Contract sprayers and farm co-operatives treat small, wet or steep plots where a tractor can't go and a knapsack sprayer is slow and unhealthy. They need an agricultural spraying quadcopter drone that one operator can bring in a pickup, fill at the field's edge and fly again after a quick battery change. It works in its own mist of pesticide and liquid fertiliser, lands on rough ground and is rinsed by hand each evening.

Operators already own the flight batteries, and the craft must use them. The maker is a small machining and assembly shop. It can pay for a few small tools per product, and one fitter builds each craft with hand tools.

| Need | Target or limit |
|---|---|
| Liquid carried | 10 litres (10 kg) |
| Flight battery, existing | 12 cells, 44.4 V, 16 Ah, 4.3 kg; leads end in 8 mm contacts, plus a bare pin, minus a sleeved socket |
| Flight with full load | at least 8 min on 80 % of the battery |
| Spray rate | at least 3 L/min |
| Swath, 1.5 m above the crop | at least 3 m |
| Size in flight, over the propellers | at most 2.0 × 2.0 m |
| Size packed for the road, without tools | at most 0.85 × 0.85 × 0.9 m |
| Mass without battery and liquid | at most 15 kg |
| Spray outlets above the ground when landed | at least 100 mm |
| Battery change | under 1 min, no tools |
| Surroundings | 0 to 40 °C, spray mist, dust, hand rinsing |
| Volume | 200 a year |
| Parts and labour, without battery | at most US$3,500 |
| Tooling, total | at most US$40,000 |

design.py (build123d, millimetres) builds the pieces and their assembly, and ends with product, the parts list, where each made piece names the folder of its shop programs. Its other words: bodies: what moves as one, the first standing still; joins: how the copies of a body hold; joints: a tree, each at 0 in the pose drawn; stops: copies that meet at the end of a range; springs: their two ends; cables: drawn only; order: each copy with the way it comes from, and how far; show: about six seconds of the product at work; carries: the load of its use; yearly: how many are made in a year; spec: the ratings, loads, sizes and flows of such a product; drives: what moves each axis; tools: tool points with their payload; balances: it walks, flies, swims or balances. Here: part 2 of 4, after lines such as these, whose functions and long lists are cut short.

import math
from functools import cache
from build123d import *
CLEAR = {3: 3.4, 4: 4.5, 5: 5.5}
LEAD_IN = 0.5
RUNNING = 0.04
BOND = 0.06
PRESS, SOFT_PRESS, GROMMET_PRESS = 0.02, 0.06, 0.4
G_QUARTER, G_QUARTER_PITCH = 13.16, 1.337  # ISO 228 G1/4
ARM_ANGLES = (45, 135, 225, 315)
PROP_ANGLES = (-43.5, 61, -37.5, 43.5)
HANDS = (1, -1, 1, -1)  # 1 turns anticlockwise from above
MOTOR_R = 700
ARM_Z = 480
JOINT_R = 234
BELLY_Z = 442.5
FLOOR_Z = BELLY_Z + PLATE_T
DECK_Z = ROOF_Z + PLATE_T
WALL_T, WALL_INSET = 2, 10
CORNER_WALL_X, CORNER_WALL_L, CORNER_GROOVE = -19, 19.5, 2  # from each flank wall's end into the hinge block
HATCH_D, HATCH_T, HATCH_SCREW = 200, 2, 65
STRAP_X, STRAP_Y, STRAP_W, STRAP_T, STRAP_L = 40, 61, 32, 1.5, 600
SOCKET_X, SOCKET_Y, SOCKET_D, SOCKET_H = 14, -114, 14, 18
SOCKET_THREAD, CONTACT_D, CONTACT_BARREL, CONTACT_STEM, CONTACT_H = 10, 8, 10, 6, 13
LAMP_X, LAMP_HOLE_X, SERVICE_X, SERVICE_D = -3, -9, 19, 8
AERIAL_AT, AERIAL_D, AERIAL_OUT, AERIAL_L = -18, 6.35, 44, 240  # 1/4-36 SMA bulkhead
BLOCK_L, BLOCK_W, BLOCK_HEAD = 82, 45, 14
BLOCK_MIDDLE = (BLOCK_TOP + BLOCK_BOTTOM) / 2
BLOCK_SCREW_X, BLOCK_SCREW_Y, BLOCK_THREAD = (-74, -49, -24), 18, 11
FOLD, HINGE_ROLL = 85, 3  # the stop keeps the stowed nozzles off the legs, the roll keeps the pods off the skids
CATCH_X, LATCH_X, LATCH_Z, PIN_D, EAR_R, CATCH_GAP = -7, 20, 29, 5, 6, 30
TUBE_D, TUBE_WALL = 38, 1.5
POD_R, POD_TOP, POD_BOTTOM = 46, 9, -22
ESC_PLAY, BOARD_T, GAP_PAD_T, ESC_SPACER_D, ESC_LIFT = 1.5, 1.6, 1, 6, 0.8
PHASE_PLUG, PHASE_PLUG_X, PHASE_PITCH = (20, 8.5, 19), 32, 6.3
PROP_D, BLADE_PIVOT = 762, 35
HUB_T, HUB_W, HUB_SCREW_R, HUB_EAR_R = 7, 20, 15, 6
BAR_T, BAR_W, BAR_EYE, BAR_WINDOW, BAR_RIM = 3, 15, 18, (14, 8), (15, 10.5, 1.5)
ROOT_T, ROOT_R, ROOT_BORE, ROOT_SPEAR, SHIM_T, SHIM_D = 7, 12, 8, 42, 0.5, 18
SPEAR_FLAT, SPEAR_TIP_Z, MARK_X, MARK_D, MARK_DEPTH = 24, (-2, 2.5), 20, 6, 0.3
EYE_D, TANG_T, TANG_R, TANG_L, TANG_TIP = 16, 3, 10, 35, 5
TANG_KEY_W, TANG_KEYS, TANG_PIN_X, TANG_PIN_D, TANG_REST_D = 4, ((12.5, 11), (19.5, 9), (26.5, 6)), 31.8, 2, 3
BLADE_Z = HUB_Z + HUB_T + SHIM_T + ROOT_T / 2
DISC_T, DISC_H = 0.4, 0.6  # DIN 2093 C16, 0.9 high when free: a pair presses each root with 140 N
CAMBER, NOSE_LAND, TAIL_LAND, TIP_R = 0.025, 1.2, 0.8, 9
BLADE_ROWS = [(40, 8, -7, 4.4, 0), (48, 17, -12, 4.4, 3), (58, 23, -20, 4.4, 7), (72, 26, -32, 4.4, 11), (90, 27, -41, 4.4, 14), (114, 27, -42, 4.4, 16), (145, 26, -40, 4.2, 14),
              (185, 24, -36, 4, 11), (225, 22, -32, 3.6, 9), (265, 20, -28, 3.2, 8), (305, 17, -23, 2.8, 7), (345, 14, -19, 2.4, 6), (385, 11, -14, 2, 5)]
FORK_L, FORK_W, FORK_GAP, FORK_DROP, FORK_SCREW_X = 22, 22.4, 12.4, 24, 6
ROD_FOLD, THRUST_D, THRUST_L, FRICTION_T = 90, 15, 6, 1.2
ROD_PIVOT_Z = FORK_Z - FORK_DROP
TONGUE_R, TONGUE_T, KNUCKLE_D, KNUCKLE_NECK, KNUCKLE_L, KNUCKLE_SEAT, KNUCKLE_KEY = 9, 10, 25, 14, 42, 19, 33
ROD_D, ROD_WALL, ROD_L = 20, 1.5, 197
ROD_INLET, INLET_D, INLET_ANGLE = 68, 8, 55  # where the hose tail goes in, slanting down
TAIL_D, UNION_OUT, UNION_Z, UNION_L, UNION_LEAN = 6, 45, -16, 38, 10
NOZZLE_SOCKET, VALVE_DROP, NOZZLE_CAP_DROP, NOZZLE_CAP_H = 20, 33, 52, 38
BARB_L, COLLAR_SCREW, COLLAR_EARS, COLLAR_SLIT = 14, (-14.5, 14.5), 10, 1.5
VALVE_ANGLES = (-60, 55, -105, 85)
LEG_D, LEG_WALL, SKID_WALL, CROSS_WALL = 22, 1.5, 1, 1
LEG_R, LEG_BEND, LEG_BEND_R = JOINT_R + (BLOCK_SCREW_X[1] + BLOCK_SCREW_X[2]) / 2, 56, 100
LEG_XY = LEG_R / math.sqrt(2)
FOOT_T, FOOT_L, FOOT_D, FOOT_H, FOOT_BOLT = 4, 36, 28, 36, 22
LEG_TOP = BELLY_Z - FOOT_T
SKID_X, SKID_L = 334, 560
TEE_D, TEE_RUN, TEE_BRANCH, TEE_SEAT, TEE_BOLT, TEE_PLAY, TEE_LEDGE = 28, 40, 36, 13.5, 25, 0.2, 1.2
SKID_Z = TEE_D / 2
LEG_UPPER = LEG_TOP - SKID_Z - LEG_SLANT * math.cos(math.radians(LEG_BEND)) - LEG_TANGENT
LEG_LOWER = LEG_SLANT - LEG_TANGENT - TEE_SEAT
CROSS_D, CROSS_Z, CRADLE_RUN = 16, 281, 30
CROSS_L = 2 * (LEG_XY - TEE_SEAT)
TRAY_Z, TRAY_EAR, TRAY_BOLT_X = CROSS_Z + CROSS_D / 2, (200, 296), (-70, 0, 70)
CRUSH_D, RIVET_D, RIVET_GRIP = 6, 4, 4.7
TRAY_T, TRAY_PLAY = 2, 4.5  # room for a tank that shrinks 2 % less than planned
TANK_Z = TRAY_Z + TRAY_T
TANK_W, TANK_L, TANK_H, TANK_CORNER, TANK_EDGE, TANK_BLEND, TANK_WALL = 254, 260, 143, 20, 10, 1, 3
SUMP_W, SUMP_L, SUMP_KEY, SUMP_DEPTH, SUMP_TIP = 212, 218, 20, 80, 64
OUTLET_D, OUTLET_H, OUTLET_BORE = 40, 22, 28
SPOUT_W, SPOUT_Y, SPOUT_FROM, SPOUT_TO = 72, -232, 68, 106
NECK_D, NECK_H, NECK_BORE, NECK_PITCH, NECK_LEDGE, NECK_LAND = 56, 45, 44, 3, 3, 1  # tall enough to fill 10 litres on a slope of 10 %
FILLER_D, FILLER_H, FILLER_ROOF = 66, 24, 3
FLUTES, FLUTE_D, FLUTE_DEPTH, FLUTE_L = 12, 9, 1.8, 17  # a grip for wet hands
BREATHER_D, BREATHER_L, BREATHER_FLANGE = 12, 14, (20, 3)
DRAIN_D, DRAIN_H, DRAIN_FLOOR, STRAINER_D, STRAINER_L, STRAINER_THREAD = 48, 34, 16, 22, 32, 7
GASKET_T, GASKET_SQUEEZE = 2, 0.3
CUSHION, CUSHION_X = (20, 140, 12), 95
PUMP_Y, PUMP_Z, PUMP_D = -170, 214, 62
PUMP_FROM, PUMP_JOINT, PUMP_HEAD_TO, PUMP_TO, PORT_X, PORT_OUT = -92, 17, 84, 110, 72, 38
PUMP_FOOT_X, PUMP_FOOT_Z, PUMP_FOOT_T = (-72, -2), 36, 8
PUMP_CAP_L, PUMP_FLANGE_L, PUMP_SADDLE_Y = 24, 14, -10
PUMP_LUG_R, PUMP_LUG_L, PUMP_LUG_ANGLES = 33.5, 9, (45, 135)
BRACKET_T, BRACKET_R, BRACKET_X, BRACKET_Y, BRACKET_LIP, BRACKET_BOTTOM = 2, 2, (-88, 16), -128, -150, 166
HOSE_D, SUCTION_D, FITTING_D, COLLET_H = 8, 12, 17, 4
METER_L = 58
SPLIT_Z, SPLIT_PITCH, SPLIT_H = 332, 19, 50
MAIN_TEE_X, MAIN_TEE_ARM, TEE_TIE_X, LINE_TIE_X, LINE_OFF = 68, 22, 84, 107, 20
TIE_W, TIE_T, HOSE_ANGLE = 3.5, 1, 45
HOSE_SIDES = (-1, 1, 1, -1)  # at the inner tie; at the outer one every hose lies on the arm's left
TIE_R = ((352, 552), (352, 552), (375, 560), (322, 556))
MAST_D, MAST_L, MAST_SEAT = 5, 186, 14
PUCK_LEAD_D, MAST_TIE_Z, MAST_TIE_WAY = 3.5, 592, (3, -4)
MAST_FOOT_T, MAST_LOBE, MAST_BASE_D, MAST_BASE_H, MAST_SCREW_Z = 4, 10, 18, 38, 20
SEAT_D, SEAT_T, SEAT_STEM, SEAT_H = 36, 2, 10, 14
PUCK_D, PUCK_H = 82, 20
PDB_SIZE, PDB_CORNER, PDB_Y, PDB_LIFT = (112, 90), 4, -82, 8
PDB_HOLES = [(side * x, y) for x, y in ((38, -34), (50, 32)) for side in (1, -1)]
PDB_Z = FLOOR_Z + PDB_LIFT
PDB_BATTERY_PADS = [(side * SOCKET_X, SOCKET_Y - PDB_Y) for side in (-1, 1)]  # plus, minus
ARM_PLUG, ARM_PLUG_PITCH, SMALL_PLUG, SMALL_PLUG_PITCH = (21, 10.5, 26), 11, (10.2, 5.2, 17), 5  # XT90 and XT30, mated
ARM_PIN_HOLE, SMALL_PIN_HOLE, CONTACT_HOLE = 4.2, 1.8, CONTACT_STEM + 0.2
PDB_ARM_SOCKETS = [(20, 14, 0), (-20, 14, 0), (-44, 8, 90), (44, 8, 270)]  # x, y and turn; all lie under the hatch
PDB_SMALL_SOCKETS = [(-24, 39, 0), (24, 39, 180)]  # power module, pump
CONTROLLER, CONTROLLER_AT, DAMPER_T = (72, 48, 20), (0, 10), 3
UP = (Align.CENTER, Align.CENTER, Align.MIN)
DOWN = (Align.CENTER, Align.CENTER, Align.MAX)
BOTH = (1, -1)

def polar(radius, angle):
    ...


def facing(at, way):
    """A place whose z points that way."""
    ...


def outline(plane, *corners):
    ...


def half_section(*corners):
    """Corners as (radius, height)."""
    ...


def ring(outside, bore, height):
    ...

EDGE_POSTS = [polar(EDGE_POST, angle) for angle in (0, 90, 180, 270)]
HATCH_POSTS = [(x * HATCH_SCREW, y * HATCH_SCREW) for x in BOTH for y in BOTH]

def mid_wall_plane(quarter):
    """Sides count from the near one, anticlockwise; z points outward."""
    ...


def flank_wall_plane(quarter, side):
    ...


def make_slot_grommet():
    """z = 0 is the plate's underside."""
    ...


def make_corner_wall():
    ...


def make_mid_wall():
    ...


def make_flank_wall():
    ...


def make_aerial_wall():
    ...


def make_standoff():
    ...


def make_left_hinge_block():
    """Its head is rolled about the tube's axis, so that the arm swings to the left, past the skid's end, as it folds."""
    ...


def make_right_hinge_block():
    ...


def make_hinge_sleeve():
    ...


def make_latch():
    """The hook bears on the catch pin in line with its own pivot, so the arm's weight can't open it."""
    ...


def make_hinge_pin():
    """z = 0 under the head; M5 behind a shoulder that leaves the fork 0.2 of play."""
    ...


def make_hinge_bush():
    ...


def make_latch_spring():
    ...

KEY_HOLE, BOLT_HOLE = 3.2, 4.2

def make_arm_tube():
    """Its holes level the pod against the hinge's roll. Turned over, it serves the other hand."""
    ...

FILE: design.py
def make_hub_bar():
    rim = ring(*BAR_RIM)
    with BuildPart() as bar:
        with BuildSketch() as plan:
            Rectangle(2 * BLADE_PIVOT, BAR_W)
            with GridLocations(2 * BLADE_PIVOT, 0, 2, 1):
                Circle(BAR_EYE / 2)
            fillet([v for v in plan.vertices() if abs(abs(v.Y) - BAR_W / 2) < 0.01], 8)
            with GridLocations(2 * HUB_SCREW_R + 4, 0, 2, 1):
                SlotOverall(*BAR_WINDOW, mode=Mode.SUBTRACT)
            Circle(5, mode=Mode.SUBTRACT)
        extrude(amount=BAR_T)
        with Locations((BLADE_PIVOT, 0, BAR_T), (-BLADE_PIVOT, 0, BAR_T)):
            add(rim)
            Hole(5.1 / 2)
    return bar.part


def make_blade_bush():
    return ring(ROOT_BORE - 2 * RUNNING, 5.1, ROOT_T + 2 * SHIM_T + 2 * DISC_H)


def make_blade_shim():
    return ring(SHIM_D, ROOT_BORE, SHIM_T)


def disc_spring(outside, bore, thickness, height):
    """As fitted. z = 0 is the face that its rim bears on."""
    inner, outer = bore / 2, outside / 2
    with BuildPart() as disc:
        revolve(half_section((inner, height), (inner, height - thickness), (outer - 0.3, 0), (outer, 0), (outer, thickness), (inner + 0.3, height)), Axis.Z)
    return disc.part


def mean_line(row, u):
    """(y, z) on a section's camber line, from u = 0 at the nose to 1 at the tail."""
    _, nose, tail, _, angle = row
    y = nose + (tail - nose) * u
    return y, y * math.tan(math.radians(angle)) - CAMBER * (nose - tail) * (2 * u - 1) ** 2


def aerofoil(row):
    stations = (0, 0.04, 0.14, 0.32, 0.55, 0.8, 1)
    fullness = (0, 0.45, 0.83, 1, 0.83, 0.42, 0)
    skins = []
    for side in BOTH:
        skin = []
        for u, full in zip(stations, fullness):
            land = NOSE_LAND + (TAIL_LAND - NOSE_LAND) * u
            y, z = mean_line(row, u)
            skin.append((y, z + side * (land + (row[3] - land) * full) / 2))
        skins.append(skin)
    with BuildSketch(Plane.YZ.offset(row[0] - BLADE_PIVOT)) as section:
        with BuildLine():
            Spline(*skins[0])
            Line(skins[0][-1], skins[1][-1])
            Spline(*skins[1][::-1])
            Line(skins[1][0], skins[0][0])
        make_face()
    return section.sketch


def spear_plan(radius, length, tip):
    """Round about the pivot, and drawn out to a point along the blade."""
    with BuildSketch() as plan:
        with BuildLine():
            ThreePointArc((0, radius), (-radius, 0), (0, -radius))
            TangentArc((0, -radius), (length, -tip / 2), tangent=(1, 0))
            Line((length, -tip / 2), (length, tip / 2))
            TangentArc((0, radius), (length, tip / 2), tangent=(1, 0))
        make_face()
    return plan.sketch


@cache
def make_blade_eye():
    """Moulded into the root. The mould holds it by both faces and clocks it by a pin."""
    with BuildPart() as eye:
        extrude(spear_plan(TANG_R, TANG_L, TANG_TIP), TANG_T / 2, both=True)
        Cylinder(EYE_D / 2, ROOT_T)
        with BuildSketch():
            for x, length in TANG_KEYS:
                with Locations((x, 0)):
                    SlotOverall(length, TANG_KEY_W, rotation=90)
        extrude(amount=TANG_T, both=True, mode=Mode.SUBTRACT)
        Hole(ROOT_BORE / 2)
        with Locations((TANG_PIN_X, 0)):
            Hole(TANG_PIN_D / 2)
    return eye.part


def blade_form():
    """The blade's outside, with its eye's room still solid."""
    tip = PROP_D / 2 - BLADE_PIVOT
    _, nose, tail, _, _ = BLADE_ROWS[-1]
    with BuildPart() as blade:
        loft([aerofoil(row) for row in BLADE_ROWS])
        with BuildSketch():
            with Locations((tip - TIP_R, 0)):
                Rectangle(30, 60, align=(Align.MIN, Align.CENTER))
            with Locations((tip - TIP_R, (nose + tail) / 2)):
                Ellipse(TIP_R, (nose - tail) / 2 + 1.5, mode=Mode.SUBTRACT)
        extrude(amount=20, both=True, mode=Mode.SUBTRACT)
        with BuildPart():  # the root, whose spear stands on the aerofoil
            extrude(spear_plan(ROOT_R, ROOT_SPEAR, 1.5), ROOT_T / 2, both=True)
            extrude(outline(Plane.XZ, (-ROOT_R - 1, -ROOT_T / 2), (ROOT_R, -ROOT_T / 2), *[(ROOT_SPEAR, z) for z in SPEAR_TIP_Z], (SPEAR_FLAT, ROOT_T / 2), (-ROOT_R - 1, ROOT_T / 2)), 2 * ROOT_R, both=True, mode=Mode.INTERSECT)
        with Locations((MARK_X, 0, ROOT_T / 2)):
            Hole(MARK_D / 2, MARK_DEPTH)
    return blade.part


@cache
def make_left_blade():
    """For the rotors that turn anticlockwise; the origin is the middle of its pivot. Blades are paired on a knife edge to within 10 g mm."""
    form, eye = blade_form(), make_blade_eye()
    with BuildPart() as blade:
        add(form)
        with Locations((TANG_PIN_X, 0, -TANG_T / 2)):  # left by the stepped pin that the tang rests on
            Cylinder(TANG_REST_D / 2, ROOT_T, align=DOWN, mode=Mode.SUBTRACT)
            Cylinder(TANG_PIN_D / 2, TANG_T, align=UP, mode=Mode.SUBTRACT)
        Hole(EYE_D / 2)
        add(eye, mode=Mode.SUBTRACT)
    return blade.part


def make_right_blade():
    return mirror(make_left_blade(), Plane.XZ)


# Nozzle rod: fork and knuckle have their origin on the pivot


def make_rod_fork():
    """The bolt squeezes the tongue through a sleeve that slides in one cheek."""
    with BuildPart() as fork:
        with BuildSketch(Plane.XZ):
            Circle(FORK_L / 2)
            Rectangle(FORK_L, FORK_DROP, align=(Align.CENTER, Align.MIN))
            Circle(5.1 / 2, mode=Mode.SUBTRACT)
        extrude(amount=FORK_W / 2, both=True)
        with Locations((0, 0, TONGUE_R)):
            Box(2 * FORK_L, FORK_GAP, 2 * FORK_L, align=DOWN, mode=Mode.SUBTRACT)
        with Locations(facing((0, 0, 0), (0, 1, 0))):
            Cylinder((THRUST_D + 0.1) / 2, FORK_W, align=UP, mode=Mode.SUBTRACT)
        with Locations((FORK_SCREW_X, 0), (-FORK_SCREW_X, 0)):
            Hole(4 / 2)
    return fork.part


def make_rod_knuckle():
    """The tongue's square corner stops it upright, its flank stops it folded."""
    bore, outside = (ROD_D + BOND) / 2, KNUCKLE_D / 2
    with BuildPart() as knuckle:
        revolve(half_section((0, -KNUCKLE_SEAT), (bore, -KNUCKLE_SEAT), (bore, LEAD_IN - KNUCKLE_L), (bore + LEAD_IN, -KNUCKLE_L), (outside - 1, -KNUCKLE_L), (outside, 1 - KNUCKLE_L),
                             (outside, -KNUCKLE_NECK), (0, -KNUCKLE_NECK)), Axis.Z)
        with BuildSketch(Plane.XZ) as tongue:
            with Locations((0, TONGUE_R)):
                Rectangle(2 * TONGUE_R, TONGUE_R + KNUCKLE_NECK, align=(Align.CENTER, Align.MAX))
            fillet(tongue.vertices().group_by(Axis.Y)[-1].sort_by(Axis.X)[0], TONGUE_R)
            Circle(5.1 / 2, mode=Mode.SUBTRACT)
        extrude(amount=TONGUE_T / 2, both=True)
        with Locations(facing((0, 0, -KNUCKLE_KEY), (-1, 0, 0))):
            Cylinder(3 / 2, KNUCKLE_D, align=UP, mode=Mode.SUBTRACT)
    return knuckle.part


INLET = facing((0, ROD_D / 2, -ROD_INLET), (0, *polar(1, 90 - INLET_ANGLE)))


def make_nozzle_rod():
    """It stays dry: a hose goes in at its side and runs down to the nozzle's barb. z = 0 is its top."""
    with BuildPart() as rod:
        Cylinder(ROD_D / 2, ROD_L, align=DOWN)
        Hole(ROD_D / 2 - ROD_WALL)
        with Locations(INLET):
            Cylinder(INLET_D / 2, ROD_D, mode=Mode.SUBTRACT)
        with Locations(facing((0, 0, KNUCKLE_SEAT - KNUCKLE_KEY), (-1, 0, 0))):
            Cylinder(KEY_HOLE / 2, ROD_D, align=UP, mode=Mode.SUBTRACT)
    return rod.part


def make_nozzle_body():
    """With its anti-drip valve along x, a barb for the hose, and a slit collar that lets it be aimed or changed. z = 0 is the rod's end."""
    bore, foot = (ROD_D + BOND) / 2, -NOZZLE_CAP_DROP - 14
    with BuildPart() as body:
        revolve(half_section((0, BARB_L), (2, BARB_L), (2.7, BARB_L - 4), (2.2, BARB_L - 4), (2.2, 0), (bore, 0), (bore, NOZZLE_SOCKET), (12, NOZZLE_SOCKET), (13.5, NOZZLE_SOCKET - 2), (13.5, -6), (10, -10),
                             (10, -44), (13, -46), (13, -NOZZLE_CAP_DROP), (10, -NOZZLE_CAP_DROP), (10, foot), (0, foot)), Axis.Z)
        with Locations((0, 0, -14)):
            with BuildSketch(Plane.XY.offset(-16)):
                RegularPolygon(14, 6)
            extrude(amount=8)
        with BuildSketch(Plane.XZ):
            with Locations((0, -VALVE_DROP)):
                Polygon((-12, 0), (56, 0), (56, 6), (55, 7), (42, 7), (42, 13), (40, 15), (22, 15), (22, 11), (-10, 11), (-12, 9), align=None)
        revolve(axis=Axis((0, 0, -VALVE_DROP), (1, 0, 0)))
        with Locations(*[Pos(31, 0, -VALVE_DROP) * Rot(angle, 0, 0) for angle in (30, 90, 150)]):
            Box(16, 2, 33)
        with Locations((COLLAR_SCREW[0], 0, COLLAR_SCREW[1])):
            Box(7, COLLAR_EARS, 7)
            Box(2 * 5, COLLAR_SLIT, 2 * (COLLAR_SCREW[1] - 2), mode=Mode.SUBTRACT)
            with Locations(Rot(-90, 0, 0)):
                Hole(3 / 2)
                Cylinder(CLEAR[3] / 2, COLLAR_EARS / 2, align=UP, mode=Mode.SUBTRACT)
                with Locations((0, 0, COLLAR_EARS / 2)):
                    Cylinder(3.1, 5, align=UP, mode=Mode.SUBTRACT)
        Hole(1.6)
    return body.part


def make_nozzle_cap():
    """Ribbed quarter-turn cap with two wings. Its seat is round, so the tip is set before the cap is closed. z = 0 is its top."""
    with BuildPart() as cap:
        with BuildSketch():
            Circle(17)
            SlotOverall(47, 9)
            with PolarLocations(17, 12):
                Circle(1.5)
        extrude(amount=-18)
        with Locations((0, 0, -18)):
            Cone(12, 16, NOZZLE_CAP_H - 18, align=DOWN)
        revolve(half_section((13.5, 0), (13.5, -2), (15, -2), (15, 0)), Axis.Z, mode=Mode.SUBTRACT)
        Cylinder(10, 14, align=DOWN, mode=Mode.SUBTRACT)
        Hole(7.5)
    return cap.part


def make_nozzle_tip():
    """Its slot, and so its fan, lies along y."""
    with BuildPart() as tip:
        revolve(half_section((3, -14), (7.5, -14), (7.5, -NOZZLE_CAP_H - 1), (5, -NOZZLE_CAP_H - 5), (0.6, -NOZZLE_CAP_H - 5), (0.6, -NOZZLE_CAP_H - 1), (3, 2 - NOZZLE_CAP_H)), Axis.Z)
        extrude(outline(Plane.XZ, (-1.5, -NOZZLE_CAP_H - 5), (1.5, -NOZZLE_CAP_H - 5), (0, -NOZZLE_CAP_H - 2)), 8, both=True, mode=Mode.SUBTRACT)
    return tip.part


# Landing gear

FOOT_SCREWS = [(x * (BLOCK_SCREW_X[2] - BLOCK_SCREW_X[1]) / 2, y * BLOCK_SCREW_Y) for x in BOTH for y in BOTH]


def make_leg_socket():
    """z = 0 lies against the bottom plate."""
    bore = (LEG_D + 0.1) / 2
    with BuildPart() as socket:
        with BuildSketch():
            RectangleRounded(FOOT_L, BLOCK_W + 2, 5)
        extrude(amount=-FOOT_T)
        Cylinder(FOOT_D / 2, FOOT_H, align=DOWN)
        revolve(half_section((0, -FOOT_H), (bore + LEAD_IN, -FOOT_H), (bore, LEAD_IN - FOOT_H), (bore, -FOOT_T), (8, -FOOT_T), (8, 0), (0, 0)), Axis.Z, mode=Mode.SUBTRACT)
        with Locations(*FOOT_SCREWS):
            Hole(CLEAR[4] / 2)
        with Locations(facing((0, 0, -FOOT_BOLT), (0, 1, 0))):
            Hole(BOLT_HOLE / 2)
    return socket.part


def make_leg():
    """From its top at the origin down and out along x. Two holes at the top let one leg serve all four corners."""
    with BuildPart() as leg:
        with BuildLine(Plane.XZ):
            upper = Line((0, 0), (0, -LEG_UPPER))
            JernArc(upper @ 1, upper % 1, LEG_BEND_R, LEG_BEND)
            PolarLine((LEG_BEND_R * (1 - math.cos(math.radians(LEG_BEND))), -LEG_UPPER - LEG_BEND_R * math.sin(math.radians(LEG_BEND))), LEG_LOWER, LEG_BEND - 90)
        with BuildSketch():
            Circle(LEG_D / 2)
            Circle(LEG_D / 2 - LEG_WALL, mode=Mode.SUBTRACT)
        sweep()
        with Locations(*[facing(*place) for place in LEG_HOLES]):
            Hole(BOLT_HOLE / 2, LEG_D)
    return leg.part


LEG_WAY = Vector(-math.sin(math.radians(LEG_BEND)), 0, math.cos(math.radians(LEG_BEND)))
LEG_HOLES = [*[(Vector(0, 0, FOOT_T - FOOT_BOLT), Vector(side, 1, 0).normalized()) for side in BOTH], (Vector(0, 0, CROSS_Z - LEG_TOP), Vector(0, 1, 0)),
             (Vector(SKID_X - LEG_XY, 0, SKID_Z - LEG_TOP) + LEG_WAY * TEE_BOLT, Vector(0, 1, 0))]
RIVET_HOLE = RIVET_D + 0.1


def make_skid():
    with BuildPart() as skid:
        with BuildSketch(Plane.XZ):
            Circle(LEG_D / 2)
            Circle(LEG_D / 2 - SKID_WALL, mode=Mode.SUBTRACT)
        extrude(amount=SKID_L / 2, both=True)
        with GridLocations(0, 2 * LEG_XY, 1, 2):
            Cylinder(RIVET_HOLE / 2, LEG_D, align=UP, mode=Mode.SUBTRACT)
    return skid.part


def tee_blank(run, branch_bore):
    """The run lies along y, the branch along x."""
    with BuildPart() as tee:
        Cylinder(TEE_D / 2, run, rotation=(90, 0, 0))
        with Locations(facing((0, 0, 0), (1, 0, 0))):
            Cylinder((branch_bore + TEE_D - LEG_D) / 2 - 0.25, TEE_BRANCH, align=UP)
        Cylinder((LEG_D + TEE_PLAY) / 2, run, rotation=(90, 0, 0), mode=Mode.SUBTRACT)
        with Locations(facing((TEE_SEAT, 0, 0), (1, 0, 0))):
            Cylinder((branch_bore + TEE_PLAY) / 2, TEE_BRANCH, align=UP, mode=Mode.SUBTRACT)
            Cylinder(branch_bore / 2 - TEE_LEDGE, TEE_SEAT, align=DOWN, mode=Mode.SUBTRACT)  # cores out the junction
    return tee.part


def make_skid_tee():
    with BuildPart() as tee:
        add(tee_blank(TEE_RUN, LEG_D))
        Cylinder(RIVET_HOLE / 2, TEE_D, align=UP, mode=Mode.SUBTRACT)
        with Locations(facing((TEE_BOLT, 0, 0), (0, 1, 0))):
            Hole(BOLT_HOLE / 2)
    return tee.part


def make_cradle_tee():
    with BuildPart() as tee:
        add(tee_blank(CRADLE_RUN, CROSS_D))
        with Locations((0, 0), (TEE_BOLT, 0)):
            Hole(BOLT_HOLE / 2)
    return tee.part


def make_skid_cap():
    with BuildPart() as cap:
        with Locations((0, 0, 4)):
            Cylinder(LEG_D / 2 + 1.5, 22, align=DOWN)
        fillet(cap.edges().sort_by(Axis.Z)[-1], 3)
        Cylinder(LEG_D / 2 - 0.3, 22, align=DOWN, mode=Mode.SUBTRACT)
    return cap.part


def make_cross_tube():
    with BuildPart() as tube:
        with BuildSketch(Plane.YZ):
            Circle(CROSS_D / 2)
            Circle(CROSS_D / 2 - CROSS_WALL, mode=Mode.SUBTRACT)
        extrude(amount=CROSS_L / 2, both=True)
        with Locations(*[(x, 0) for x in TRAY_BOLT_X]):  # for the spacers that keep the tray's bolts from crushing it
            Hole((CRUSH_D + 0.1) / 2)
        with Locations(*[facing((side * (LEG_XY - TEE_BOLT), 0, 0), (0, 1, 0)) for side in BOTH]):
            Hole(BOLT_HOLE / 2)
    return tube.part


TRAY_BOLTS = [(x, side * LEG_XY) for side in BOTH for x in TRAY_BOLT_X]
BRACKET_BOLTS = [(x, -LEG_XY) for x in TRAY_BOLT_X[:2]]
PLAIN_BOLTS = [bolt for bolt in TRAY_BOLTS if bolt not in BRACKET_BOLTS]


def make_tank_tray():
    with BuildPart() as tray:
        with BuildSketch() as plan:
            Rectangle(TANK_W, TANK_W - 6)
            Rectangle(*TRAY_EAR)
            fillet(plan.vertices(), 6)
            RectangleRounded(SUMP_W + 2 * TRAY_PLAY, SUMP_L + 2 * TRAY_PLAY, TANK_CORNER + TRAY_PLAY, mode=Mode.SUBTRACT)
            with Locations((TEE_TIE_X, -TRAY_EAR[1] / 2)):  # room for the hose tee's tie
                SlotOverall(32, 6, rotation=90, mode=Mode.SUBTRACT)
        extrude(amount=TRAY_T)
        with Locations(*TRAY_BOLTS):
            Hole(CLEAR[4] / 2)
    return tray.part


# Tank


@cache
def tank_body(inset):
    """The closed tank, smaller all round by the inset."""
    slope = math.atan2(SUMP_DEPTH - SUMP_KEY, (SUMP_W - SUMP_TIP) / 2)
    key, tip = -SUMP_KEY + inset * math.tan((math.pi / 2 - slope) / 2), -SUMP_DEPTH + inset
    tip_w = SUMP_TIP - 2 * inset * math.tan(slope / 2)
    with BuildPart() as spout:
        with BuildSketch(Plane.XY.offset(SPOUT_FROM + inset)):
            with Locations((0, (SPOUT_Y - 60) / 2)):
                SlotCenterToCenter(-SPOUT_Y - 60, SPOUT_W - 2 * inset, rotation=90)
        extrude(amount=SPOUT_TO - SPOUT_FROM - 2 * inset)
        fillet(spout.edges().filter_by(Axis.Z, reverse=True), 6 - inset)
    with BuildPart() as body:
        with BuildSketch(Plane.XY.offset(inset)):
            RectangleRounded(TANK_W - 2 * inset, TANK_L - 2 * inset, TANK_CORNER - inset)
        extrude(amount=TANK_H - 2 * inset)
        fillet(body.edges().filter_by(Axis.Z, reverse=True), TANK_EDGE - inset)
        add(spout.part)
        with BuildSketch(Plane.XY.offset(key)) as mouth:
            RectangleRounded(SUMP_W - 2 * inset, SUMP_L - 2 * inset, TANK_CORNER - inset)
        extrude(amount=SUMP_KEY + TANK_EDGE)
        with BuildSketch(Plane.XY.offset(tip)) as foot:
            RectangleRounded(tip_w, tip_w + SUMP_L - SUMP_W, TANK_CORNER - inset)
        loft([mouth.sketch, foot.sketch])
        front = body.faces().filter_by(Axis.Y).filter_by_position(Axis.Y, inset - TANK_L / 2 - 0.1, inset - TANK_L / 2 + 0.1)[0]
        floor = body.faces().filter_by(Axis.Z).filter_by_position(Axis.Z, inset - 0.1, inset + 0.1)[0]
        fillet([*front.inner_wires().edges(), *floor.inner_wires().edges()], TANK_BLEND + inset)
    return body.part


def make_tank():
    with BuildPart() as tank:
        add(tank_body(0))
        add(tank_body(TANK_WALL), mode=Mode.SUBTRACT)
        with Locations((0, SPOUT_Y, SPOUT_TO)):
            Hole(NECK_D / 2 - NECK_LEDGE, 2 * TANK_WALL)
        with Locations((0, 0, -SUMP_DEPTH)):
            Hole(OUTLET_D / 2 - NECK_LEDGE, 2 * TANK_WALL)
        with Locations((0, 0, TANK_H)):
            Hole((BREATHER_D + 0.1) / 2, 2 * TANK_WALL)
    return tank.part


def make_breather():
    """Lets out the air that lies higher than the spout, and lets air in as the pump draws; its float shuts against slosh. z = 0 lies on the tank."""
    with BuildPart() as breather:
        Cylinder(BREATHER_FLANGE[0] / 2, BREATHER_FLANGE[1], align=UP)
        Cylinder(BREATHER_D / 2, BREATHER_L, align=DOWN)
        Hole(1.5)
    return breather.part


def tank_neck(thread, bore, height):
    """A threaded neck that is spin-welded into the tank's wall; its narrow land seals with little force. z = 0 lies on the tank."""
    outside, spigot = thread / 2, thread / 2 - NECK_LEDGE - 0.05
    land = outside - 1.5 - NECK_LAND
    with BuildPart() as neck:
        revolve(half_section((bore / 2, -TANK_WALL), (spigot, -TANK_WALL), (spigot, 0), (outside, 0), (outside, height - 1.5), (outside - 1.5, height), (land, height), (bore / 2, height + bore / 2 - land)), Axis.Z)
    return neck.part


def make_filler_neck():
    return tank_neck(NECK_D, NECK_BORE, NECK_H)


def make_outlet_neck():
    return tank_neck(OUTLET_D, OUTLET_BORE, OUTLET_H)


def fluted_cap(outside, thread, roof, height, hole):
    """z = 0 is the gasket's seat; the thread ends in a relief under it."""
    mouth, relief = roof - height, thread / 2 + 0.5
    with BuildPart() as cap:
        revolve(half_section((hole / 2, 0), (relief, 0), (relief, -5), (thread / 2, -5), (thread / 2, mouth), (outside / 2 - LEAD_IN, mouth), (outside / 2, mouth + LEAD_IN), (outside / 2, roof - 2),
                             (outside / 2 - 2, roof), (hole / 2, roof)), Axis.Z)
        with Locations((0, 0, roof - FLUTE_L)):
            with PolarLocations((outside + FLUTE_D) / 2 - FLUTE_DEPTH, FLUTES):
                Cylinder(FLUTE_D / 2, FLUTE_L, align=UP, mode=Mode.SUBTRACT)
    return cap.part


def make_filler_cap():
    return fluted_cap(FILLER_D, NECK_D, FILLER_ROOF, FILLER_H, 0)


def make_outlet_cap():
    return fluted_cap(DRAIN_D, OUTLET_D, DRAIN_FLOOR, DRAIN_H, G_QUARTER)


def make_filler_gasket():
    return ring(NECK_D + 1 + SOFT_PRESS, NECK_BORE, GASKET_T)


def make_outlet_gasket():
    return ring(OUTLET_D + 1 + SOFT_PRESS, OUTLET_BORE, GASKET_T)


def make_strainer():
    """z = 0 lies on the outlet cap's floor; its G1/4 stub screws into the port from inside."""
    outside, stub = STRAINER_D / 2, G_QUARTER / 2
    with BuildPart() as strainer:
        revolve(half_section((5, -STRAINER_THREAD), (stub, -STRAINER_THREAD), (stub, 0), (outside, 0), (outside, STRAINER_L), (0, STRAINER_L), (0, STRAINER_L - 2), (outside - 1.5, STRAINER_L - 2), (outside - 1.5, 2), (5, 2)), Axis.Z)
        with Locations(*[Pos(0, 0, STRAINER_L / 2) * Rot(0, 0, angle) for angle in (0, 60, 120)]):
            Box(30, 1, STRAINER_L - 8, mode=Mode.SUBTRACT)
    return strainer.part


def pad(length, width, thickness):
    with BuildPart() as part:
        with BuildSketch():
            RectangleRounded(length, width, 3)
        extrude(amount=thickness)
    return part.part


def make_tank_cushion():
    return pad(*CUSHION)


# Pump: origin on its axis, under the tank's spout

PUMP_FEET = [(x, side * PUMP_FOOT_Z) for x in PUMP_FOOT_X for side in BOTH]
PUMP_BACK = BRACKET_Y - PUMP_Y
PUMP_LUGS = [Rot(angle, 0, 0) * facing((PUMP_JOINT, 0, PUMP_LUG_R), (-1, 0, 0)) for angle in PUMP_LUG_ANGLES]


def make_pump_bracket():
    """z = 0 lies under the cross tube, y = 0 against the pump's feet."""
    drop = CROSS_Z - CROSS_D / 2 - BRACKET_BOTTOM
    with BuildPart() as bracket:
        with BuildSketch(Plane.YZ.offset(BRACKET_X[0])) as section:
            Polygon((BRACKET_LIP - BRACKET_Y, 0), (BRACKET_LIP - BRACKET_Y, -BRACKET_T), (0, -BRACKET_T), (0, -drop), (BRACKET_T, -drop), (BRACKET_T, 0), align=None)
            fillet(section.vertices().sort_by_distance((0, -BRACKET_T, 0))[0], BRACKET_R)
            fillet(section.vertices().sort_by_distance((BRACKET_T, 0, 0))[0], BRACKET_R + BRACKET_T)
        extrude(amount=BRACKET_X[1] - BRACKET_X[0])
        fillet(bracket.edges().filter_by(Axis.Y).group_by(Axis.Z)[0] + bracket.edges().filter_by(Axis.Z).group_by(Axis.Y)[0], 4)
        with Locations(*[(x, y - BRACKET_Y) for x, y in BRACKET_BOLTS], *[facing((x, 0, PUMP_Z + z - CROSS_Z + CROSS_D / 2), (0, 1, 0)) for x, z in PUMP_FEET]):
            Hole(CLEAR[4] / 2, 2 * BRACKET_T)
    return bracket.part


def make_pump_motor():
    r, seam, flange = PUMP_D / 2, PUMP_FROM + PUMP_CAP_L, PUMP_JOINT - PUMP_FLANGE_L
    with BuildPart() as motor:
        revolve(outline(Plane.XY, (PUMP_FROM, 0), (PUMP_JOINT, 0), (PUMP_JOINT, r + 1), (flange, r + 1), (flange, r - 1), (seam + 1, r - 1), (seam + 1, r - 2), (seam, r - 2),
                        (seam, r), (PUMP_FROM + 6, r), (PUMP_FROM, r - 7)), Axis.X)
        with BuildSketch(Plane.YZ.offset(PUMP_FROM + 7)):  # saddle, with a rib along each cheek
            with Locations((PUMP_SADDLE_Y, 0)):
                Rectangle(PUMP_BACK - PUMP_FOOT_T - PUMP_SADDLE_Y, PUMP_D - 1, align=(Align.MIN, Align.CENTER))
            Rectangle(3, PUMP_D + 2)
        extrude(amount=PUMP_JOINT - PUMP_FROM - 8)
        with BuildSketch():  # the arch between the feet
            with Locations((sum(PUMP_FOOT_X) / 2, PUMP_BACK - PUMP_FOOT_T)):
                SlotOverall(40, 6)
        extrude(amount=PUMP_D, both=True, mode=Mode.SUBTRACT)
        with BuildSketch(Plane.XZ.offset(-PUMP_BACK)):  # rubber feet
            with Locations(*[(x, 0) for x in PUMP_FOOT_X]):
                RectangleRounded(28, 2 * PUMP_FOOT_Z + 20, 4)
            with Locations(*PUMP_FEET):
                Circle(CLEAR[4] / 2, mode=Mode.SUBTRACT)
        extrude(amount=PUMP_FOOT_T)
        with Locations(*PUMP_LUGS):
            Cylinder(3.3, PUMP_LUG_L, align=UP)
            Cylinder(CLEAR[3] / 2, PUMP_LUG_L, align=UP, mode=Mode.SUBTRACT)
            with Locations((0, 0, PUMP_LUG_L)):
                Cylinder(3.2, PUMP_FLANGE_L - PUMP_LUG_L, align=UP, mode=Mode.SUBTRACT)
        revolve(outline(Plane.XY, (PUMP_FROM + 4, 0), (PUMP_JOINT, 0), (PUMP_JOINT, 4.03), (PUMP_JOINT - 10, 4.03), (PUMP_JOINT - 10, 19), (PUMP_FROM + 14, 19), (PUMP_FROM + 14, 4.03), (PUMP_FROM + 4, 4.03)), Axis.X, mode=Mode.SUBTRACT)
    return motor.part

def make_pump_rotor():
    with BuildPart() as rotor:
        revolve(outline(Plane.XY, (PUMP_FROM + 4.05, 0), (PUMP_JOINT + 18, 0), (PUMP_JOINT + 18, 4), (PUMP_JOINT - 10.05, 4), (PUMP_JOINT - 10.05, 7), (PUMP_JOINT - 20, 7), (PUMP_JOINT - 20, 18), (PUMP_FROM + 26, 18),
                        (PUMP_FROM + 26, 4), (PUMP_FROM + 4.05, 4)), Axis.X)
        with Locations(facing((PUMP_JOINT + 6, 2, 0), (1, 0, 0))):  # the eccentric that works the diaphragm
            Cylinder(11, 10, align=UP)
    return rotor.part


def make_pump_head():
    with BuildPart() as head:
        with BuildSketch(Plane.YZ.offset(PUMP_JOINT)):
            RectangleRounded(PUMP_D + 2, PUMP_D + 2, 20)
        extrude(amount=PUMP_HEAD_TO - PUMP_JOINT)
        for x in (PUMP_JOINT + 28, PUMP_JOINT + 40):  # seams of the diaphragm and the valve plate
            with BuildSketch(Plane.YZ.offset(x)):
                Rectangle(80, 80)
                RectangleRounded(PUMP_D + 1, PUMP_D + 1, 19.5, mode=Mode.SUBTRACT)
            extrude(amount=1, mode=Mode.SUBTRACT)
        with Locations(facing((PORT_X, 0, 0), (0, 1, 0))):
            Cylinder(10, 2 * PORT_OUT)
            Hole(4)
        with Locations(*[facing((PORT_X, side * PORT_OUT, 0), (0, side, 0)) for side in BOTH]):
            Hole(G_QUARTER / 2, 11)
        with Locations(facing((PUMP_JOINT, 0, 0), (1, 0, 0))):
            Cylinder(16, 24, align=UP, mode=Mode.SUBTRACT)
        with Locations(*PUMP_LUGS):
            Hole(3 / 2, PUMP_LUG_L)
    return head.part


def make_pressure_switch():
    with BuildPart() as switch:
        with BuildSketch(Plane.YZ.offset(PUMP_HEAD_TO)):
            Circle(20)
            with PolarLocations(20, 8):
                Circle(3.5)
        extrude(amount=PUMP_TO - PUMP_HEAD_TO - 4)
        with Locations(facing((PUMP_TO, 0, 0), (1, 0, 0))):
            Cylinder(8, 4, align=DOWN)
    return switch.part


def make_flow_meter():
    """G1/4 into the pump at z = 0, a push-in socket for the suction hose at the far end."""
    with BuildPart() as meter:
        revolve(half_section((0, -9), (G_QUARTER / 2, -9), (G_QUARTER / 2, 0), (9, 0), (9, METER_L - 16), (10.5, METER_L - 16), (10.5, METER_L), (0, METER_L)), Axis.Z)
        with Locations(facing((0, -4, 24), (1, 0, 0))):
            Cylinder(16, 22)
        Hole(4)
        with Locations((0, 0, METER_L)):
            Hole(SUCTION_D / 2 + 0.1, 12)
    return meter.part


def push_in_port(hose, length):
    """A push-in socket along z, to be bored by push_in_bore."""
    Cylinder((hose + FITTING_D - HOSE_D) / 2, length, align=UP)


def push_in_bore(hose, length):
    Cylinder(hose / 2 - 1, length, align=UP, mode=Mode.SUBTRACT)
    with Locations((0, 0, length)):
        Cylinder(hose / 2 + 0.1, 12, align=DOWN, mode=Mode.SUBTRACT)


ELBOW_L = 22


def elbow(hose, stem, collar, reach):
    """The socket points along z; the stem runs along -y, with a hexagon that ends at the collar."""
    with BuildPart() as part:
        Sphere((hose + FITTING_D - HOSE_D) / 2 - 1)
        push_in_port(hose, ELBOW_L)
        with Locations(facing((0, 0, 0), (0, -1, 0))):
            Cylinder(stem / 2, reach, align=UP)
        with BuildSketch(Plane.XZ.offset(collar)):
            RegularPolygon(stem / 2 + 3, 6)
        extrude(amount=-4)
        push_in_bore(hose, ELBOW_L)
        with Locations(facing((0, -reach, 0), (0, 1, 0))):
            Cylinder(2.5, reach + 1, align=UP, mode=Mode.SUBTRACT)
    return part.part


def make_rod_union():
    """From the arm's hose above to the thinner tail below."""
    half, upper, lower = UNION_L / 2, FITTING_D / 2 - 0.5, FITTING_D / 2 - 1.5
    with BuildPart() as union:
        revolve(half_section((0, half), (upper, half), (upper, 5), (upper - 2, 3), (upper - 2, -3), (lower, -5), (lower, -half), (0, -half)), Axis.Z)
        push_in_bore(HOSE_D, half)
        with Locations(Rot(180, 0, 0)):
            push_in_bore(TAIL_D, half)
    return union.part


def make_pump_elbow():
    return elbow(HOSE_D, G_QUARTER, 13, 22)


def make_outlet_elbow():
    return elbow(SUCTION_D, G_QUARTER, 15, 22)


def make_collet(hose):
    with BuildPart() as collet:
        revolve(half_section((hose / 2 + 0.1, 0), (hose / 2 + 2, 0), (hose / 2 + 2, 1.5), (hose / 2 + 4.4, 1.5), (hose / 2 + 4.4, COLLET_H - 0.8), (hose / 2 + 3.6, COLLET_H), (hose / 2 + 0.1, COLLET_H)), Axis.Z)
    return collet.part


TEE_PORTS = [facing((0, 0, 0), way) for way in ((1, 0, 0), (-1, 0, 0), (0, 0, 1))]
SPLIT_PORTS = [facing((side * SPLIT_PITCH / 2, 0, SPLIT_H - 28), (0, 0, 1)) for side in BOTH] + [facing((0, 0, 28), (0, 0, -1))]


def make_hose_tee():
    with BuildPart() as tee:
        Cylinder(FITTING_D / 2, 2 * MAIN_TEE_ARM, rotation=(0, 90, 0))
        Cylinder(FITTING_D / 2 - 0.5, MAIN_TEE_ARM, align=UP)
        with Locations(*TEE_PORTS):
            push_in_bore(HOSE_D, MAIN_TEE_ARM)
    return tee.part


def make_y_piece():
    """One socket down at z = 0, two up."""
    with BuildPart() as split:
        with Locations(*SPLIT_PORTS):
            push_in_port(HOSE_D, 28)
        with Locations((0, 0, SPLIT_H - 30)):
            Box(SPLIT_PITCH, 12, 16, align=UP)
        with Locations(*SPLIT_PORTS):
            with Locations((0, 0, 3)):
                push_in_bore(HOSE_D, 25)
        with Locations((0, 0, 26)):
            Box(SPLIT_PITCH, 4, 4, mode=Mode.SUBTRACT)
    return split.part


def cable_tie(big, small, apart):
    """Round a tube at the origin and a smaller one beside it along x."""
    with BuildPart() as tie:
        for grow, mode in ((TIE_T, Mode.ADD), (0, Mode.SUBTRACT)):
            lean = math.degrees(math.acos((big - small) / 2 / apart))
            a, b = polar(big / 2 + grow, lean), polar(small / 2 + grow, lean)
            with BuildSketch():
                with BuildLine():
                    ThreePointArc(a, (-big / 2 - grow, 0), (a[0], -a[1]))
                    Line((a[0], -a[1]), (apart + b[0], -b[1]))
                    ThreePointArc((apart + b[0], -b[1]), (apart + small / 2 + grow, 0), (apart + b[0], b[1]))
                    Line((apart + b[0], b[1]), a)
                make_face()
            extrude(amount=TIE_W / 2, both=True, mode=mode)
        with Locations((apart + small / 2 + TIE_T / 2, 0)):
            Box(4, 4, TIE_W + 1, align=(Align.MIN, Align.CENTER, Align.CENTER))
    return tie.part


HOSE_OFF = (TUBE_D + HOSE_D) / 2 + 0.3
SPLIT_OFF = (LEG_D + FITTING_D) / 2
TEE_OFF = (CROSS_D + FITTING_D) / 2


# Masts and electronics


def make_mast_base():
    with BuildPart() as base:
        with BuildSketch() as foot:
            SlotCenterToCenter(2 * BLOCK_SCREW_Y, MAST_LOBE)
            SlotCenterToCenter(2 * BLOCK_SCREW_Y, MAST_LOBE, rotation=90)
            fillet([v for v in foot.vertices() if math.hypot(v.X, v.Y) < MAST_LOBE], 9)
        extrude(amount=MAST_FOOT_T)
        revolve(half_section((0, 0), (MAST_BASE_D / 2, 0), (MAST_BASE_D / 2, MAST_BASE_H - 13), (MAST_BASE_D / 2 - 3, MAST_BASE_H), (0, MAST_BASE_H)), Axis.Z)
        with Locations((0, 0, MAST_SEAT)):
            Cylinder((MAST_D + 0.05) / 2, MAST_BASE_H, align=UP, mode=Mode.SUBTRACT)
        with Locations((0, BLOCK_SCREW_Y), (0, -BLOCK_SCREW_Y)):
            Hole(CLEAR[4] / 2)
        with Locations(facing((0, 0, MAST_SCREW_Z), (-1, 0, 0))):
            Cylinder(3 / 2, MAST_BASE_D, align=UP, mode=Mode.SUBTRACT)
    return base.part


def make_mast():
    with BuildPart() as mast:
        Cylinder(MAST_D / 2, MAST_L, align=UP)
    return mast.part


def make_puck_seat():
    """z = 0 lies on the mast's end."""
    with BuildPart() as seat:
        bore = (MAST_D + 0.05) / 2
        revolve(half_section((0, 0), (bore, 0), (bore, SEAT_T - SEAT_H), (SEAT_STEM / 2 - 1, SEAT_T - SEAT_H), (SEAT_STEM / 2, SEAT_T + 1 - SEAT_H), (SEAT_STEM / 2, 0), (SEAT_D / 2, 0), (SEAT_D / 2, SEAT_T), (0, SEAT_T)), Axis.Z)
    return seat.part


def make_satellite_puck():
    with BuildPart() as puck:
        with BuildSketch(Plane.XZ):
            with BuildLine():
                Polyline((28, PUCK_H - 2), (28, PUCK_H - 3), (27, PUCK_H - 3), (27, PUCK_H - 1.8))
                TangentArc((0, PUCK_H), (27, PUCK_H - 1.8), tangent=(1, 0))
                Polyline((0, PUCK_H), (0, 0), (28, 0))
                Spline((28, 0), (38, 3), (PUCK_D / 2, 9), (38, 14.5), (28, PUCK_H - 2))
            make_face()
        revolve(axis=Axis.Z)
        extrude(outline(Plane.XY.offset(7), (-7, PUCK_D / 2 - 4), (7, PUCK_D / 2 - 4), (0, PUCK_D / 2 + 6)), 6)
    return puck.part


def strap(*path):
    """A loop of webbing through the hatch's slots, with its buckle on the right. z = 0 is the hatch's underside.
    Without a battery its tail lies back on the loop; let out, the loop is 450 long above the hatch, for a pack of 355 round."""
    lift = HATCH_T + 3
    with BuildPart() as part:
        with BuildSketch(Plane.XZ):
            with BuildLine() as line:
                FilletPolyline((-STRAP_X, lift), (-STRAP_X, -STRAP_T / 2), (STRAP_X, -STRAP_T / 2), (STRAP_X, lift), radius=1.2)
                loop = Spline((STRAP_X, lift), *path, (-STRAP_X, lift), tangents=((0, 1), (0, -1)))
            middle = Wire(line.edges())
            add(Face(middle.offset_2d(STRAP_T / 2)))
            add(Face(middle.offset_2d(-STRAP_T / 2)), mode=Mode.SUBTRACT)
            beside = lambda out: [loop @ u + (loop % u).cross(Vector(0, 0, out)) for u in (k / 40 for k in range(6, 37))]
            tail = [Edge.make_spline(beside(out)) for out in (0, 1.5 * STRAP_T)]
            add(Face(Wire(tail + [Edge.make_line(tail[0] @ end, tail[1] @ end) for end in (0, 1)])))
            with Locations(Pos(loop @ 0.15) * Rot(0, 0, loop.tangent_angle_at(0.15))):
                RectangleRounded(16, 6, 2)
        extrude(amount=STRAP_W / 2, both=True)
    return part.part


def make_far_strap():
    return strap((52, 16), (68, 26), (56, 50), (24, 80), (-10, 86), (-36, 76), (-45, 40))


def make_near_strap():
    return strap((38, 22), (18, 54), (-25, 76), (-70, 66), (-94, 38), (-84, 19), (-56, 20))


def battery_socket(*bore):
    """The sleeve round a battery contact, with a nut under the deck. z = 0 lies on the deck; the bore's corners run down from the mouth."""
    barrel = CONTACT_BARREL / 2
    with BuildPart() as socket:
        revolve(half_section((barrel, LEAD_IN - SOCKET_THREAD), (barrel + LEAD_IN, -SOCKET_THREAD), (SOCKET_D / 2, -SOCKET_THREAD), (SOCKET_D / 2, 0), (9.5, 0), (9.5, SOCKET_H - 1), (8.5, SOCKET_H), *bore), Axis.Z)
    return socket.part


def make_plus_socket():
    """Its mouth takes only a bare pin."""
    mouth = CONTACT_BARREL / 2
    return battery_socket((mouth + 1, SOCKET_H), (mouth, SOCKET_H - 1))


def make_minus_socket():
    """It takes the sleeve of a female plug round its pin."""
    return battery_socket((7, SOCKET_H), (7, 0), (CONTACT_BARREL / 2, 0))


def battery_contact(*head):
    """Its stem is soldered into the distribution board, and the deck is lowered over it. z = 0 is level with the deck."""
    stem, barrel, board = CONTACT_STEM / 2, CONTACT_BARREL / 2, PDB_Z + BOARD_T - DECK_Z
    with BuildPart() as contact:
        revolve(half_section((0, board - 3), (stem, board - 3), (stem, board), (barrel, board), (barrel, board + 1.5), (stem, board + 1.5), (stem, -5), (barrel, -4), *head), Axis.Z)
    return contact.part


def make_plus_contact():
    """Female, so that the pack's two leads can't be swapped."""
    return battery_contact((CONTACT_BARREL / 2, CONTACT_H), (CONTACT_D / 2, CONTACT_H), (CONTACT_D / 2, 0), (0, 0))


def make_minus_contact():
    return battery_contact((CONTACT_BARREL / 2, 0), (CONTACT_D / 2, 0), (CONTACT_D / 2, CONTACT_H - 1), (CONTACT_D / 2 - 1, CONTACT_H), (0, CONTACT_H))


def keyed_plan(size, inset=0):
    """The two corners at its minus end are cut off, so that a plug goes in one way only."""
    with BuildSketch() as plan:
        Rectangle(size[0], size[1])
        chamfer(plan.vertices().group_by(Axis.X)[-1], size[1] / 4)
        if inset:
            offset(amount=-inset, kind=Kind.INTERSECTION)
    return plan.sketch


def board_socket(size):
    """size: that of the mated pair; z = 0 lies on the board."""
    with BuildPart() as socket:
        extrude(keyed_plan(size), 0.55 * size[2])
        extrude(Plane.XY.offset(0.15 * size[2]) * keyed_plan(size, 0.8), size[2], mode=Mode.SUBTRACT)
    return socket.part


def lead_plug(size):
    with BuildPart() as plug:
        extrude(Plane.XY.offset(0.15 * size[2]) * keyed_plan(size, 0.8), 0.4 * size[2])
        extrude(Plane.XY.offset(0.55 * size[2]) * keyed_plan(size), 0.45 * size[2])
    return plug.part


def make_status_lamp():
    with BuildPart() as lamp:
        with BuildSketch():
            RectangleRounded(28, 32, 3)
        extrude(amount=11)
        chamfer(lamp.edges().group_by(Axis.Z)[-1], 1)
        with Locations((3, 0, 11)):
            Hole(4, 2)
    return lamp.part


def make_status_lens():
    with BuildPart() as lens:
        with Locations((3, 0, 9)):
            Cylinder(4, 3, align=UP)
        fillet(lens.edges().sort_by(Axis.Z)[-1], 1)
    return lens.part


def make_service_socket():
    with BuildPart() as socket:
        revolve(half_section((0, -10), (SERVICE_D / 2, -10), (SERVICE_D / 2, 0), (7, 0), (7, 3), (6.5, 3), (6.5, 12), (4.5, 12), (4.5, 4), (0, 4)), Axis.Z)
        with Locations((0, 0, 4)):
            with PolarLocations(2.2, 4):
                Cylinder(0.5, 6, align=UP)
    return socket.part


def make_panel_nut(thread):
    with BuildPart() as nut:
        with BuildSketch():
            RegularPolygon(thread / 2 + 1.5, 6, major_radius=False, rotation=30)
            Circle(thread / 2, mode=Mode.SUBTRACT)
        extrude(amount=2.5)
    return nut.part


def make_aerial():
    """Its stem points out of the wall along z, its whip hangs along -y."""
    with BuildPart() as aerial:
        revolve(half_section((0, -9), (AERIAL_D / 2, -9), (AERIAL_D / 2, 0), (5, 0), (5, 14), (6, 16), (6, AERIAL_OUT), (0, AERIAL_OUT)), Axis.Z)
        with BuildSketch(Plane.XY.offset(AERIAL_OUT)):
            Polygon((0, 8), (0, -AERIAL_L), (3, -AERIAL_L), (4.5, 3 - AERIAL_L), (7, -50), (7, 6), (5, 8), align=None)
        revolve(axis=Axis((0, 0, AERIAL_OUT), (0, 1, 0)))
    return aerial.part


def make_distribution_board():
    with BuildPart() as board:
        with BuildSketch():
            RectangleRounded(*PDB_SIZE, PDB_CORNER)
        extrude(amount=BOARD_T)
        with Locations(*PDB_HOLES):
            Hole(3.2 / 2)
        with Locations(*PDB_BATTERY_PADS):
            Hole(CONTACT_HOLE / 2)
        for sockets, pitch, diameter in ((PDB_ARM_SOCKETS, ARM_PLUG_PITCH, ARM_PIN_HOLE), (PDB_SMALL_SOCKETS, SMALL_PLUG_PITCH, SMALL_PIN_HOLE)):
            with Locations(*[Pos(x, y) * Rot(0, 0, turn) for x, y, turn in sockets]):
                with GridLocations(pitch, 0, 2, 1):
                    Hole(diameter / 2)
    return board.part


def make_board_spacer():
    with BuildPart() as spacer:
        with BuildSketch():
            RegularPolygon(5.5 / 2, 6, major_radius=False)
            Circle(3 / 2, mode=Mode.SUBTRACT)
        extrude(amount=PDB_LIFT)
    return spacer.part


SOCKET_Z = 8


def module(size):
    """A cased board with one long slot for its plugs in each side."""
    length, width, height = size
    with BuildPart() as case:
        with BuildSketch():
            RectangleRounded(length, width, 4)
        extrude(amount=height)
        chamfer(case.edges().group_by(Axis.Z)[-1], 1.5)
        with Locations((0, 0, SOCKET_Z)):
            with GridLocations(length, 0, 2, 1):
                Box(6, width - 12, 6, mode=Mode.SUBTRACT)
            with GridLocations(0, width, 1, 2):
                Box(length - 12, 6, 6, mode=Mode.SUBTRACT)
    return case.part


def make_damper():
    return pad(CONTROLLER[0] - 4, CONTROLLER[1] - 4, DAMPER_T)


# Standard parts


@cache
def make_screw(size, length, head="button"):
    """ISO 7380 button, ISO 4762 cap, ISO 10642 sunk or ISO 4026 set screw."""
    r = size / 2
    crown = {"button": [(r, 0), (0.95 * size, 0), (0.95 * size, 0.12 * size), (0.75 * size, 0.38 * size), (0.42 * size, 0.55 * size), (0, 0.55 * size)],
             "cap": [(r, 0), (0.75 * size + 0.5, 0), (0.75 * size + 0.5, 0.9 * size), (0.65 * size + 0.5, size), (0, size)],
             "sunk": [(r, -0.62 * size), (1.12 * size, 0), (0, 0)],
             "set": [(r, 0), (0, 0)]}[head]
    with BuildPart() as screw:
        revolve(half_section((0, -length), (0.77 * r, -length), (r, 0.12 * size - length), *crown), Axis.Z)
        with BuildSketch(Plane.XY.offset(crown[-1][1])):
            RegularPolygon(0.3 * size, 6)
        extrude(amount=-0.4 * size, mode=Mode.SUBTRACT)
    return screw.part


@cache
def make_lock_nut(size):
    """ISO 10511."""
    flats, body, height = {4: (7, 3.2, 5), 5: (8, 4.7, 6.2)}[size]
    with BuildPart() as nut:
        with BuildSketch():
            RegularPolygon(flats / 2, 6, major_radius=False)
        extrude(amount=body)
        with Locations((0, 0, body)):
            Cone(0.47 * flats, 0.4 * flats, height - body, align=UP)
        Hole(size / 2)
    return nut.part


def make_rivet():
    with BuildPart() as rivet:
        with BuildSketch(Plane.XZ):
            Ellipse(3.5, 2.4)
            Rectangle(3.5, 2.4, align=(Align.MIN, Align.MIN), mode=Mode.INTERSECT)
        revolve(axis=Axis.Z)
        mirror(about=Plane.XY.offset(-RIVET_GRIP / 2))
        Cylinder(RIVET_D / 2, RIVET_GRIP, align=DOWN)
    return rivet.part


def make_dowel(length):
    with BuildPart() as dowel:
        Cylinder(PIN_D / 2, length, align=UP)
        chamfer(dowel.edges().filter_by(GeomType.CIRCLE), LEAD_IN)
    return dowel.part


# Places

ARMS = [Rot(0, 0, angle) * Pos(0, 0, ARM_Z) for angle in ARM_ANGLES]
BLOCKS = [arm * Pos(JOINT_R, 0, 0) for arm in ARMS]
HINGES = [block * Rot(hand * HINGE_ROLL, 0, 0) for block, hand in zip(BLOCKS, HANDS)]
LATCHES = [hinge * Pos(LATCH_X, 0, LATCH_Z) for hinge in HINGES]
PODS = [arm * Pos(MOTOR_R, 0, 0) for arm in ARMS]
ROTORS = [pod * Rot(0, 0, prop - angle) for pod, prop, angle in zip(PODS, PROP_ANGLES, ARM_ANGLES)]
BLADES = [rotor * Rot(0, 0, angle) * Pos(BLADE_PIVOT, 0, BLADE_Z) for rotor in ROTORS for angle in (0, 180)]
KNUCKLES = [pod * Pos(0, 0, ROD_PIVOT_Z) for pod in PODS]
RODS = [knuckle * Pos(0, 0, -KNUCKLE_SEAT) for knuckle in KNUCKLES]
UNIONS = [rod * Pos(0, UNION_OUT, UNION_Z) * Rot(-UNION_LEAN, 0, 0) for rod in RODS]
NOZZLES = [rod * Pos(0, 0, -ROD_L) * Rot(0, 0, angle) for rod, angle in zip(RODS, VALVE_ANGLES)]
FEET = [Rot(0, 0, angle) * Pos(LEG_R, 0, BELLY_Z) for angle in ARM_ANGLES]
CORNERS = [(1, 1), (-1, 1), (-1, -1), (1, -1)]
SIDES = {1: Rot(0, 0, 0), -1: Rot(0, 0, 180)}
SKIDS = {x: SIDES[x] * Pos(SKID_X, 0, SKID_Z) * Rot(0, 90 - LEG_BEND, 0) for x in BOTH}
SKID_TEES = [Pos(0, y * LEG_XY, 0) * SKIDS[x] * Rot(0, 0, 180) for x, y in CORNERS]
CRADLE_TEES = [Plane((x * LEG_XY, y * LEG_XY, CROSS_Z), x_dir=(-x, 0, 0), z_dir=(0, y, 0)).location for x, y in CORNERS]
MASTS = [Rot(0, 0, angle) * Pos(JOINT_R + BLOCK_SCREW_X[1], 0, DECK_Z) for angle in ARM_ANGLES[:2]]
MAST_TOP = MAST_SEAT + MAST_L
PUMP = Pos(0, PUMP_Y, PUMP_Z)
PUMP_ELBOW = PUMP * Pos(PORT_X, -PORT_OUT - 13, 0) * Rot(0, 0, 180)
FLOW_METER = PUMP * Pos(PORT_X, PORT_OUT, 0) * Rot(-90, 0, 0)
FILLER = Pos(0, SPOUT_Y, TANK_Z + SPOUT_TO + NECK_H + GASKET_T - GASKET_SQUEEZE)
OUTLET = Pos(0, 0, TANK_Z - SUMP_DEPTH - OUTLET_H - GASKET_T + GASKET_SQUEEZE) * Rot(180, 0, 0)
OUTLET_ELBOW = Pos(0, 0, OUTLET.position.Z - DRAIN_FLOOR - 15) * Rot(-90, 0, 0)
MAIN_TEE = Pos(MAIN_TEE_X, -LEG_XY - TEE_OFF, CROSS_Z)
SPLITS = [Pos(x * LEG_XY, -LEG_XY, SPLIT_Z) * Rot(0, 0, 45 * x) * Pos(0, -SPLIT_OFF, 0) for x in BOTH]
FRONT = mid_wall_plane(0) * Pos(0, 0, WALL_T / 2)
AERIAL_WALLS = [(1, -1), (3, 1)]
AERIALS = [Plane((at := flank_wall_plane(*place) * Pos(AERIAL_AT, 0, WALL_T / 2)).position, x_dir=Vector(0, 0, 1).cross(Plane(at).z_dir), z_dir=Plane(at).z_dir).location for place in AERIAL_WALLS]
FLIP = Rot(180, 0, 0)
ACROSS, BACK = Rot(-90, 0, 0), Rot(90, 0, 0)  # z along +y, z along -y
HOSE_TIES = [arm * Pos(r, 0, 0) * Rot(side * HOSE_ANGLE, 0, 0) * Rot(0, 90, 0) for arm, inner, radii in zip(ARMS, HOSE_SIDES, TIE_R) for r, side in zip(radii, (inner, 1))]
POSTS = [Pos(x, y, FLOOR_Z) for x, y in EDGE_POSTS + HATCH_POSTS]
ESC_Z = POD_BOTTOM + ESC_LIFT
LEG_BOLTS = ([foot * Pos(0, 0, -FOOT_BOLT) * ACROSS for foot in FEET] + [Pos(tee.position) * Pos(Plane(tee).x_dir * TEE_BOLT) * (ACROSS if y > 0 else BACK) for tee, (_, y) in zip(SKID_TEES, CORNERS)] + CRADLE_TEES)
CROSS_BOLTS = [tee * Pos(TEE_BOLT, 0, 0) for tee in CRADLE_TEES]
CROSS_GRIP = (CROSS_D + TEE_D - LEG_D) / 2 - 0.25
FOOT_BOLTS = [PUMP * Pos(x, PUMP_BACK, z) * BACK for x, z in PUMP_FEET]
SOCKETS = [Pos(x, SOCKET_Y, DECK_Z) for x in (-SOCKET_X, SOCKET_X)]
PDB_TOP, ESC_TOP = PDB_Z + BOARD_T, ESC_Z + BOARD_T
ARM_SOCKETS, SMALL_SOCKETS = ([Pos(x, PDB_Y + y, PDB_TOP) * Rot(0, 0, turn) for x, y, turn in row] for row in (PDB_ARM_SOCKETS, PDB_SMALL_SOCKETS))
PHASE_SOCKETS = [pod * Pos(PHASE_PLUG_X, 0, ESC_TOP) * Rot(0, 0, 90) for pod in PODS]
CORNER_WALLS = [block * Pos(CORNER_WALL_X, side * (BLOCK_W / 2 - CORNER_GROOVE + CORNER_WALL_L / 2), BLOCK_MIDDLE) * Plane.YZ.location for block in BLOCKS for side in BOTH]
MAST_TIES = [Plane((mast.position.X, mast.position.Y, MAST_TIE_Z), x_dir=(x * MAST_TIE_WAY[0], MAST_TIE_WAY[1], 0)).location for mast, x in zip(MASTS, BOTH)]
MAST_TIE_OFF = math.hypot(*MAST_TIE_WAY)
LINE_TIES = [Plane((x * LINE_TIE_X, -LEG_XY, CROSS_Z), x_dir=(0, -1, 0), z_dir=(1, 0, 0)).location for x in BOTH]


if __name__ == "__main__":
    mid_wall, flank_wall, aerial_wall, standoff, leg_socket, leg = make_mid_wall(), make_flank_wall(), make_aerial_wall(), make_standoff(), make_leg_socket(), make_leg()
    skid, skid_tee, cradle_tee, skid_cap, cross_tube, cushion = make_skid(), make_skid_tee(), make_cradle_tee(), make_skid_cap(), make_cross_tube(), make_tank_cushion()
    left_block, right_block, slot_grommet, corner_wall, rivet = make_left_hinge_block(), make_right_hinge_block(), make_slot_grommet(), make_corner_wall(), make_rivet()
    sleeve, latch, hinge_pin, bush, spring, tube = make_hinge_sleeve(), make_latch(), make_hinge_pin(), make_hinge_bush(), make_latch_spring(), make_arm_tube()
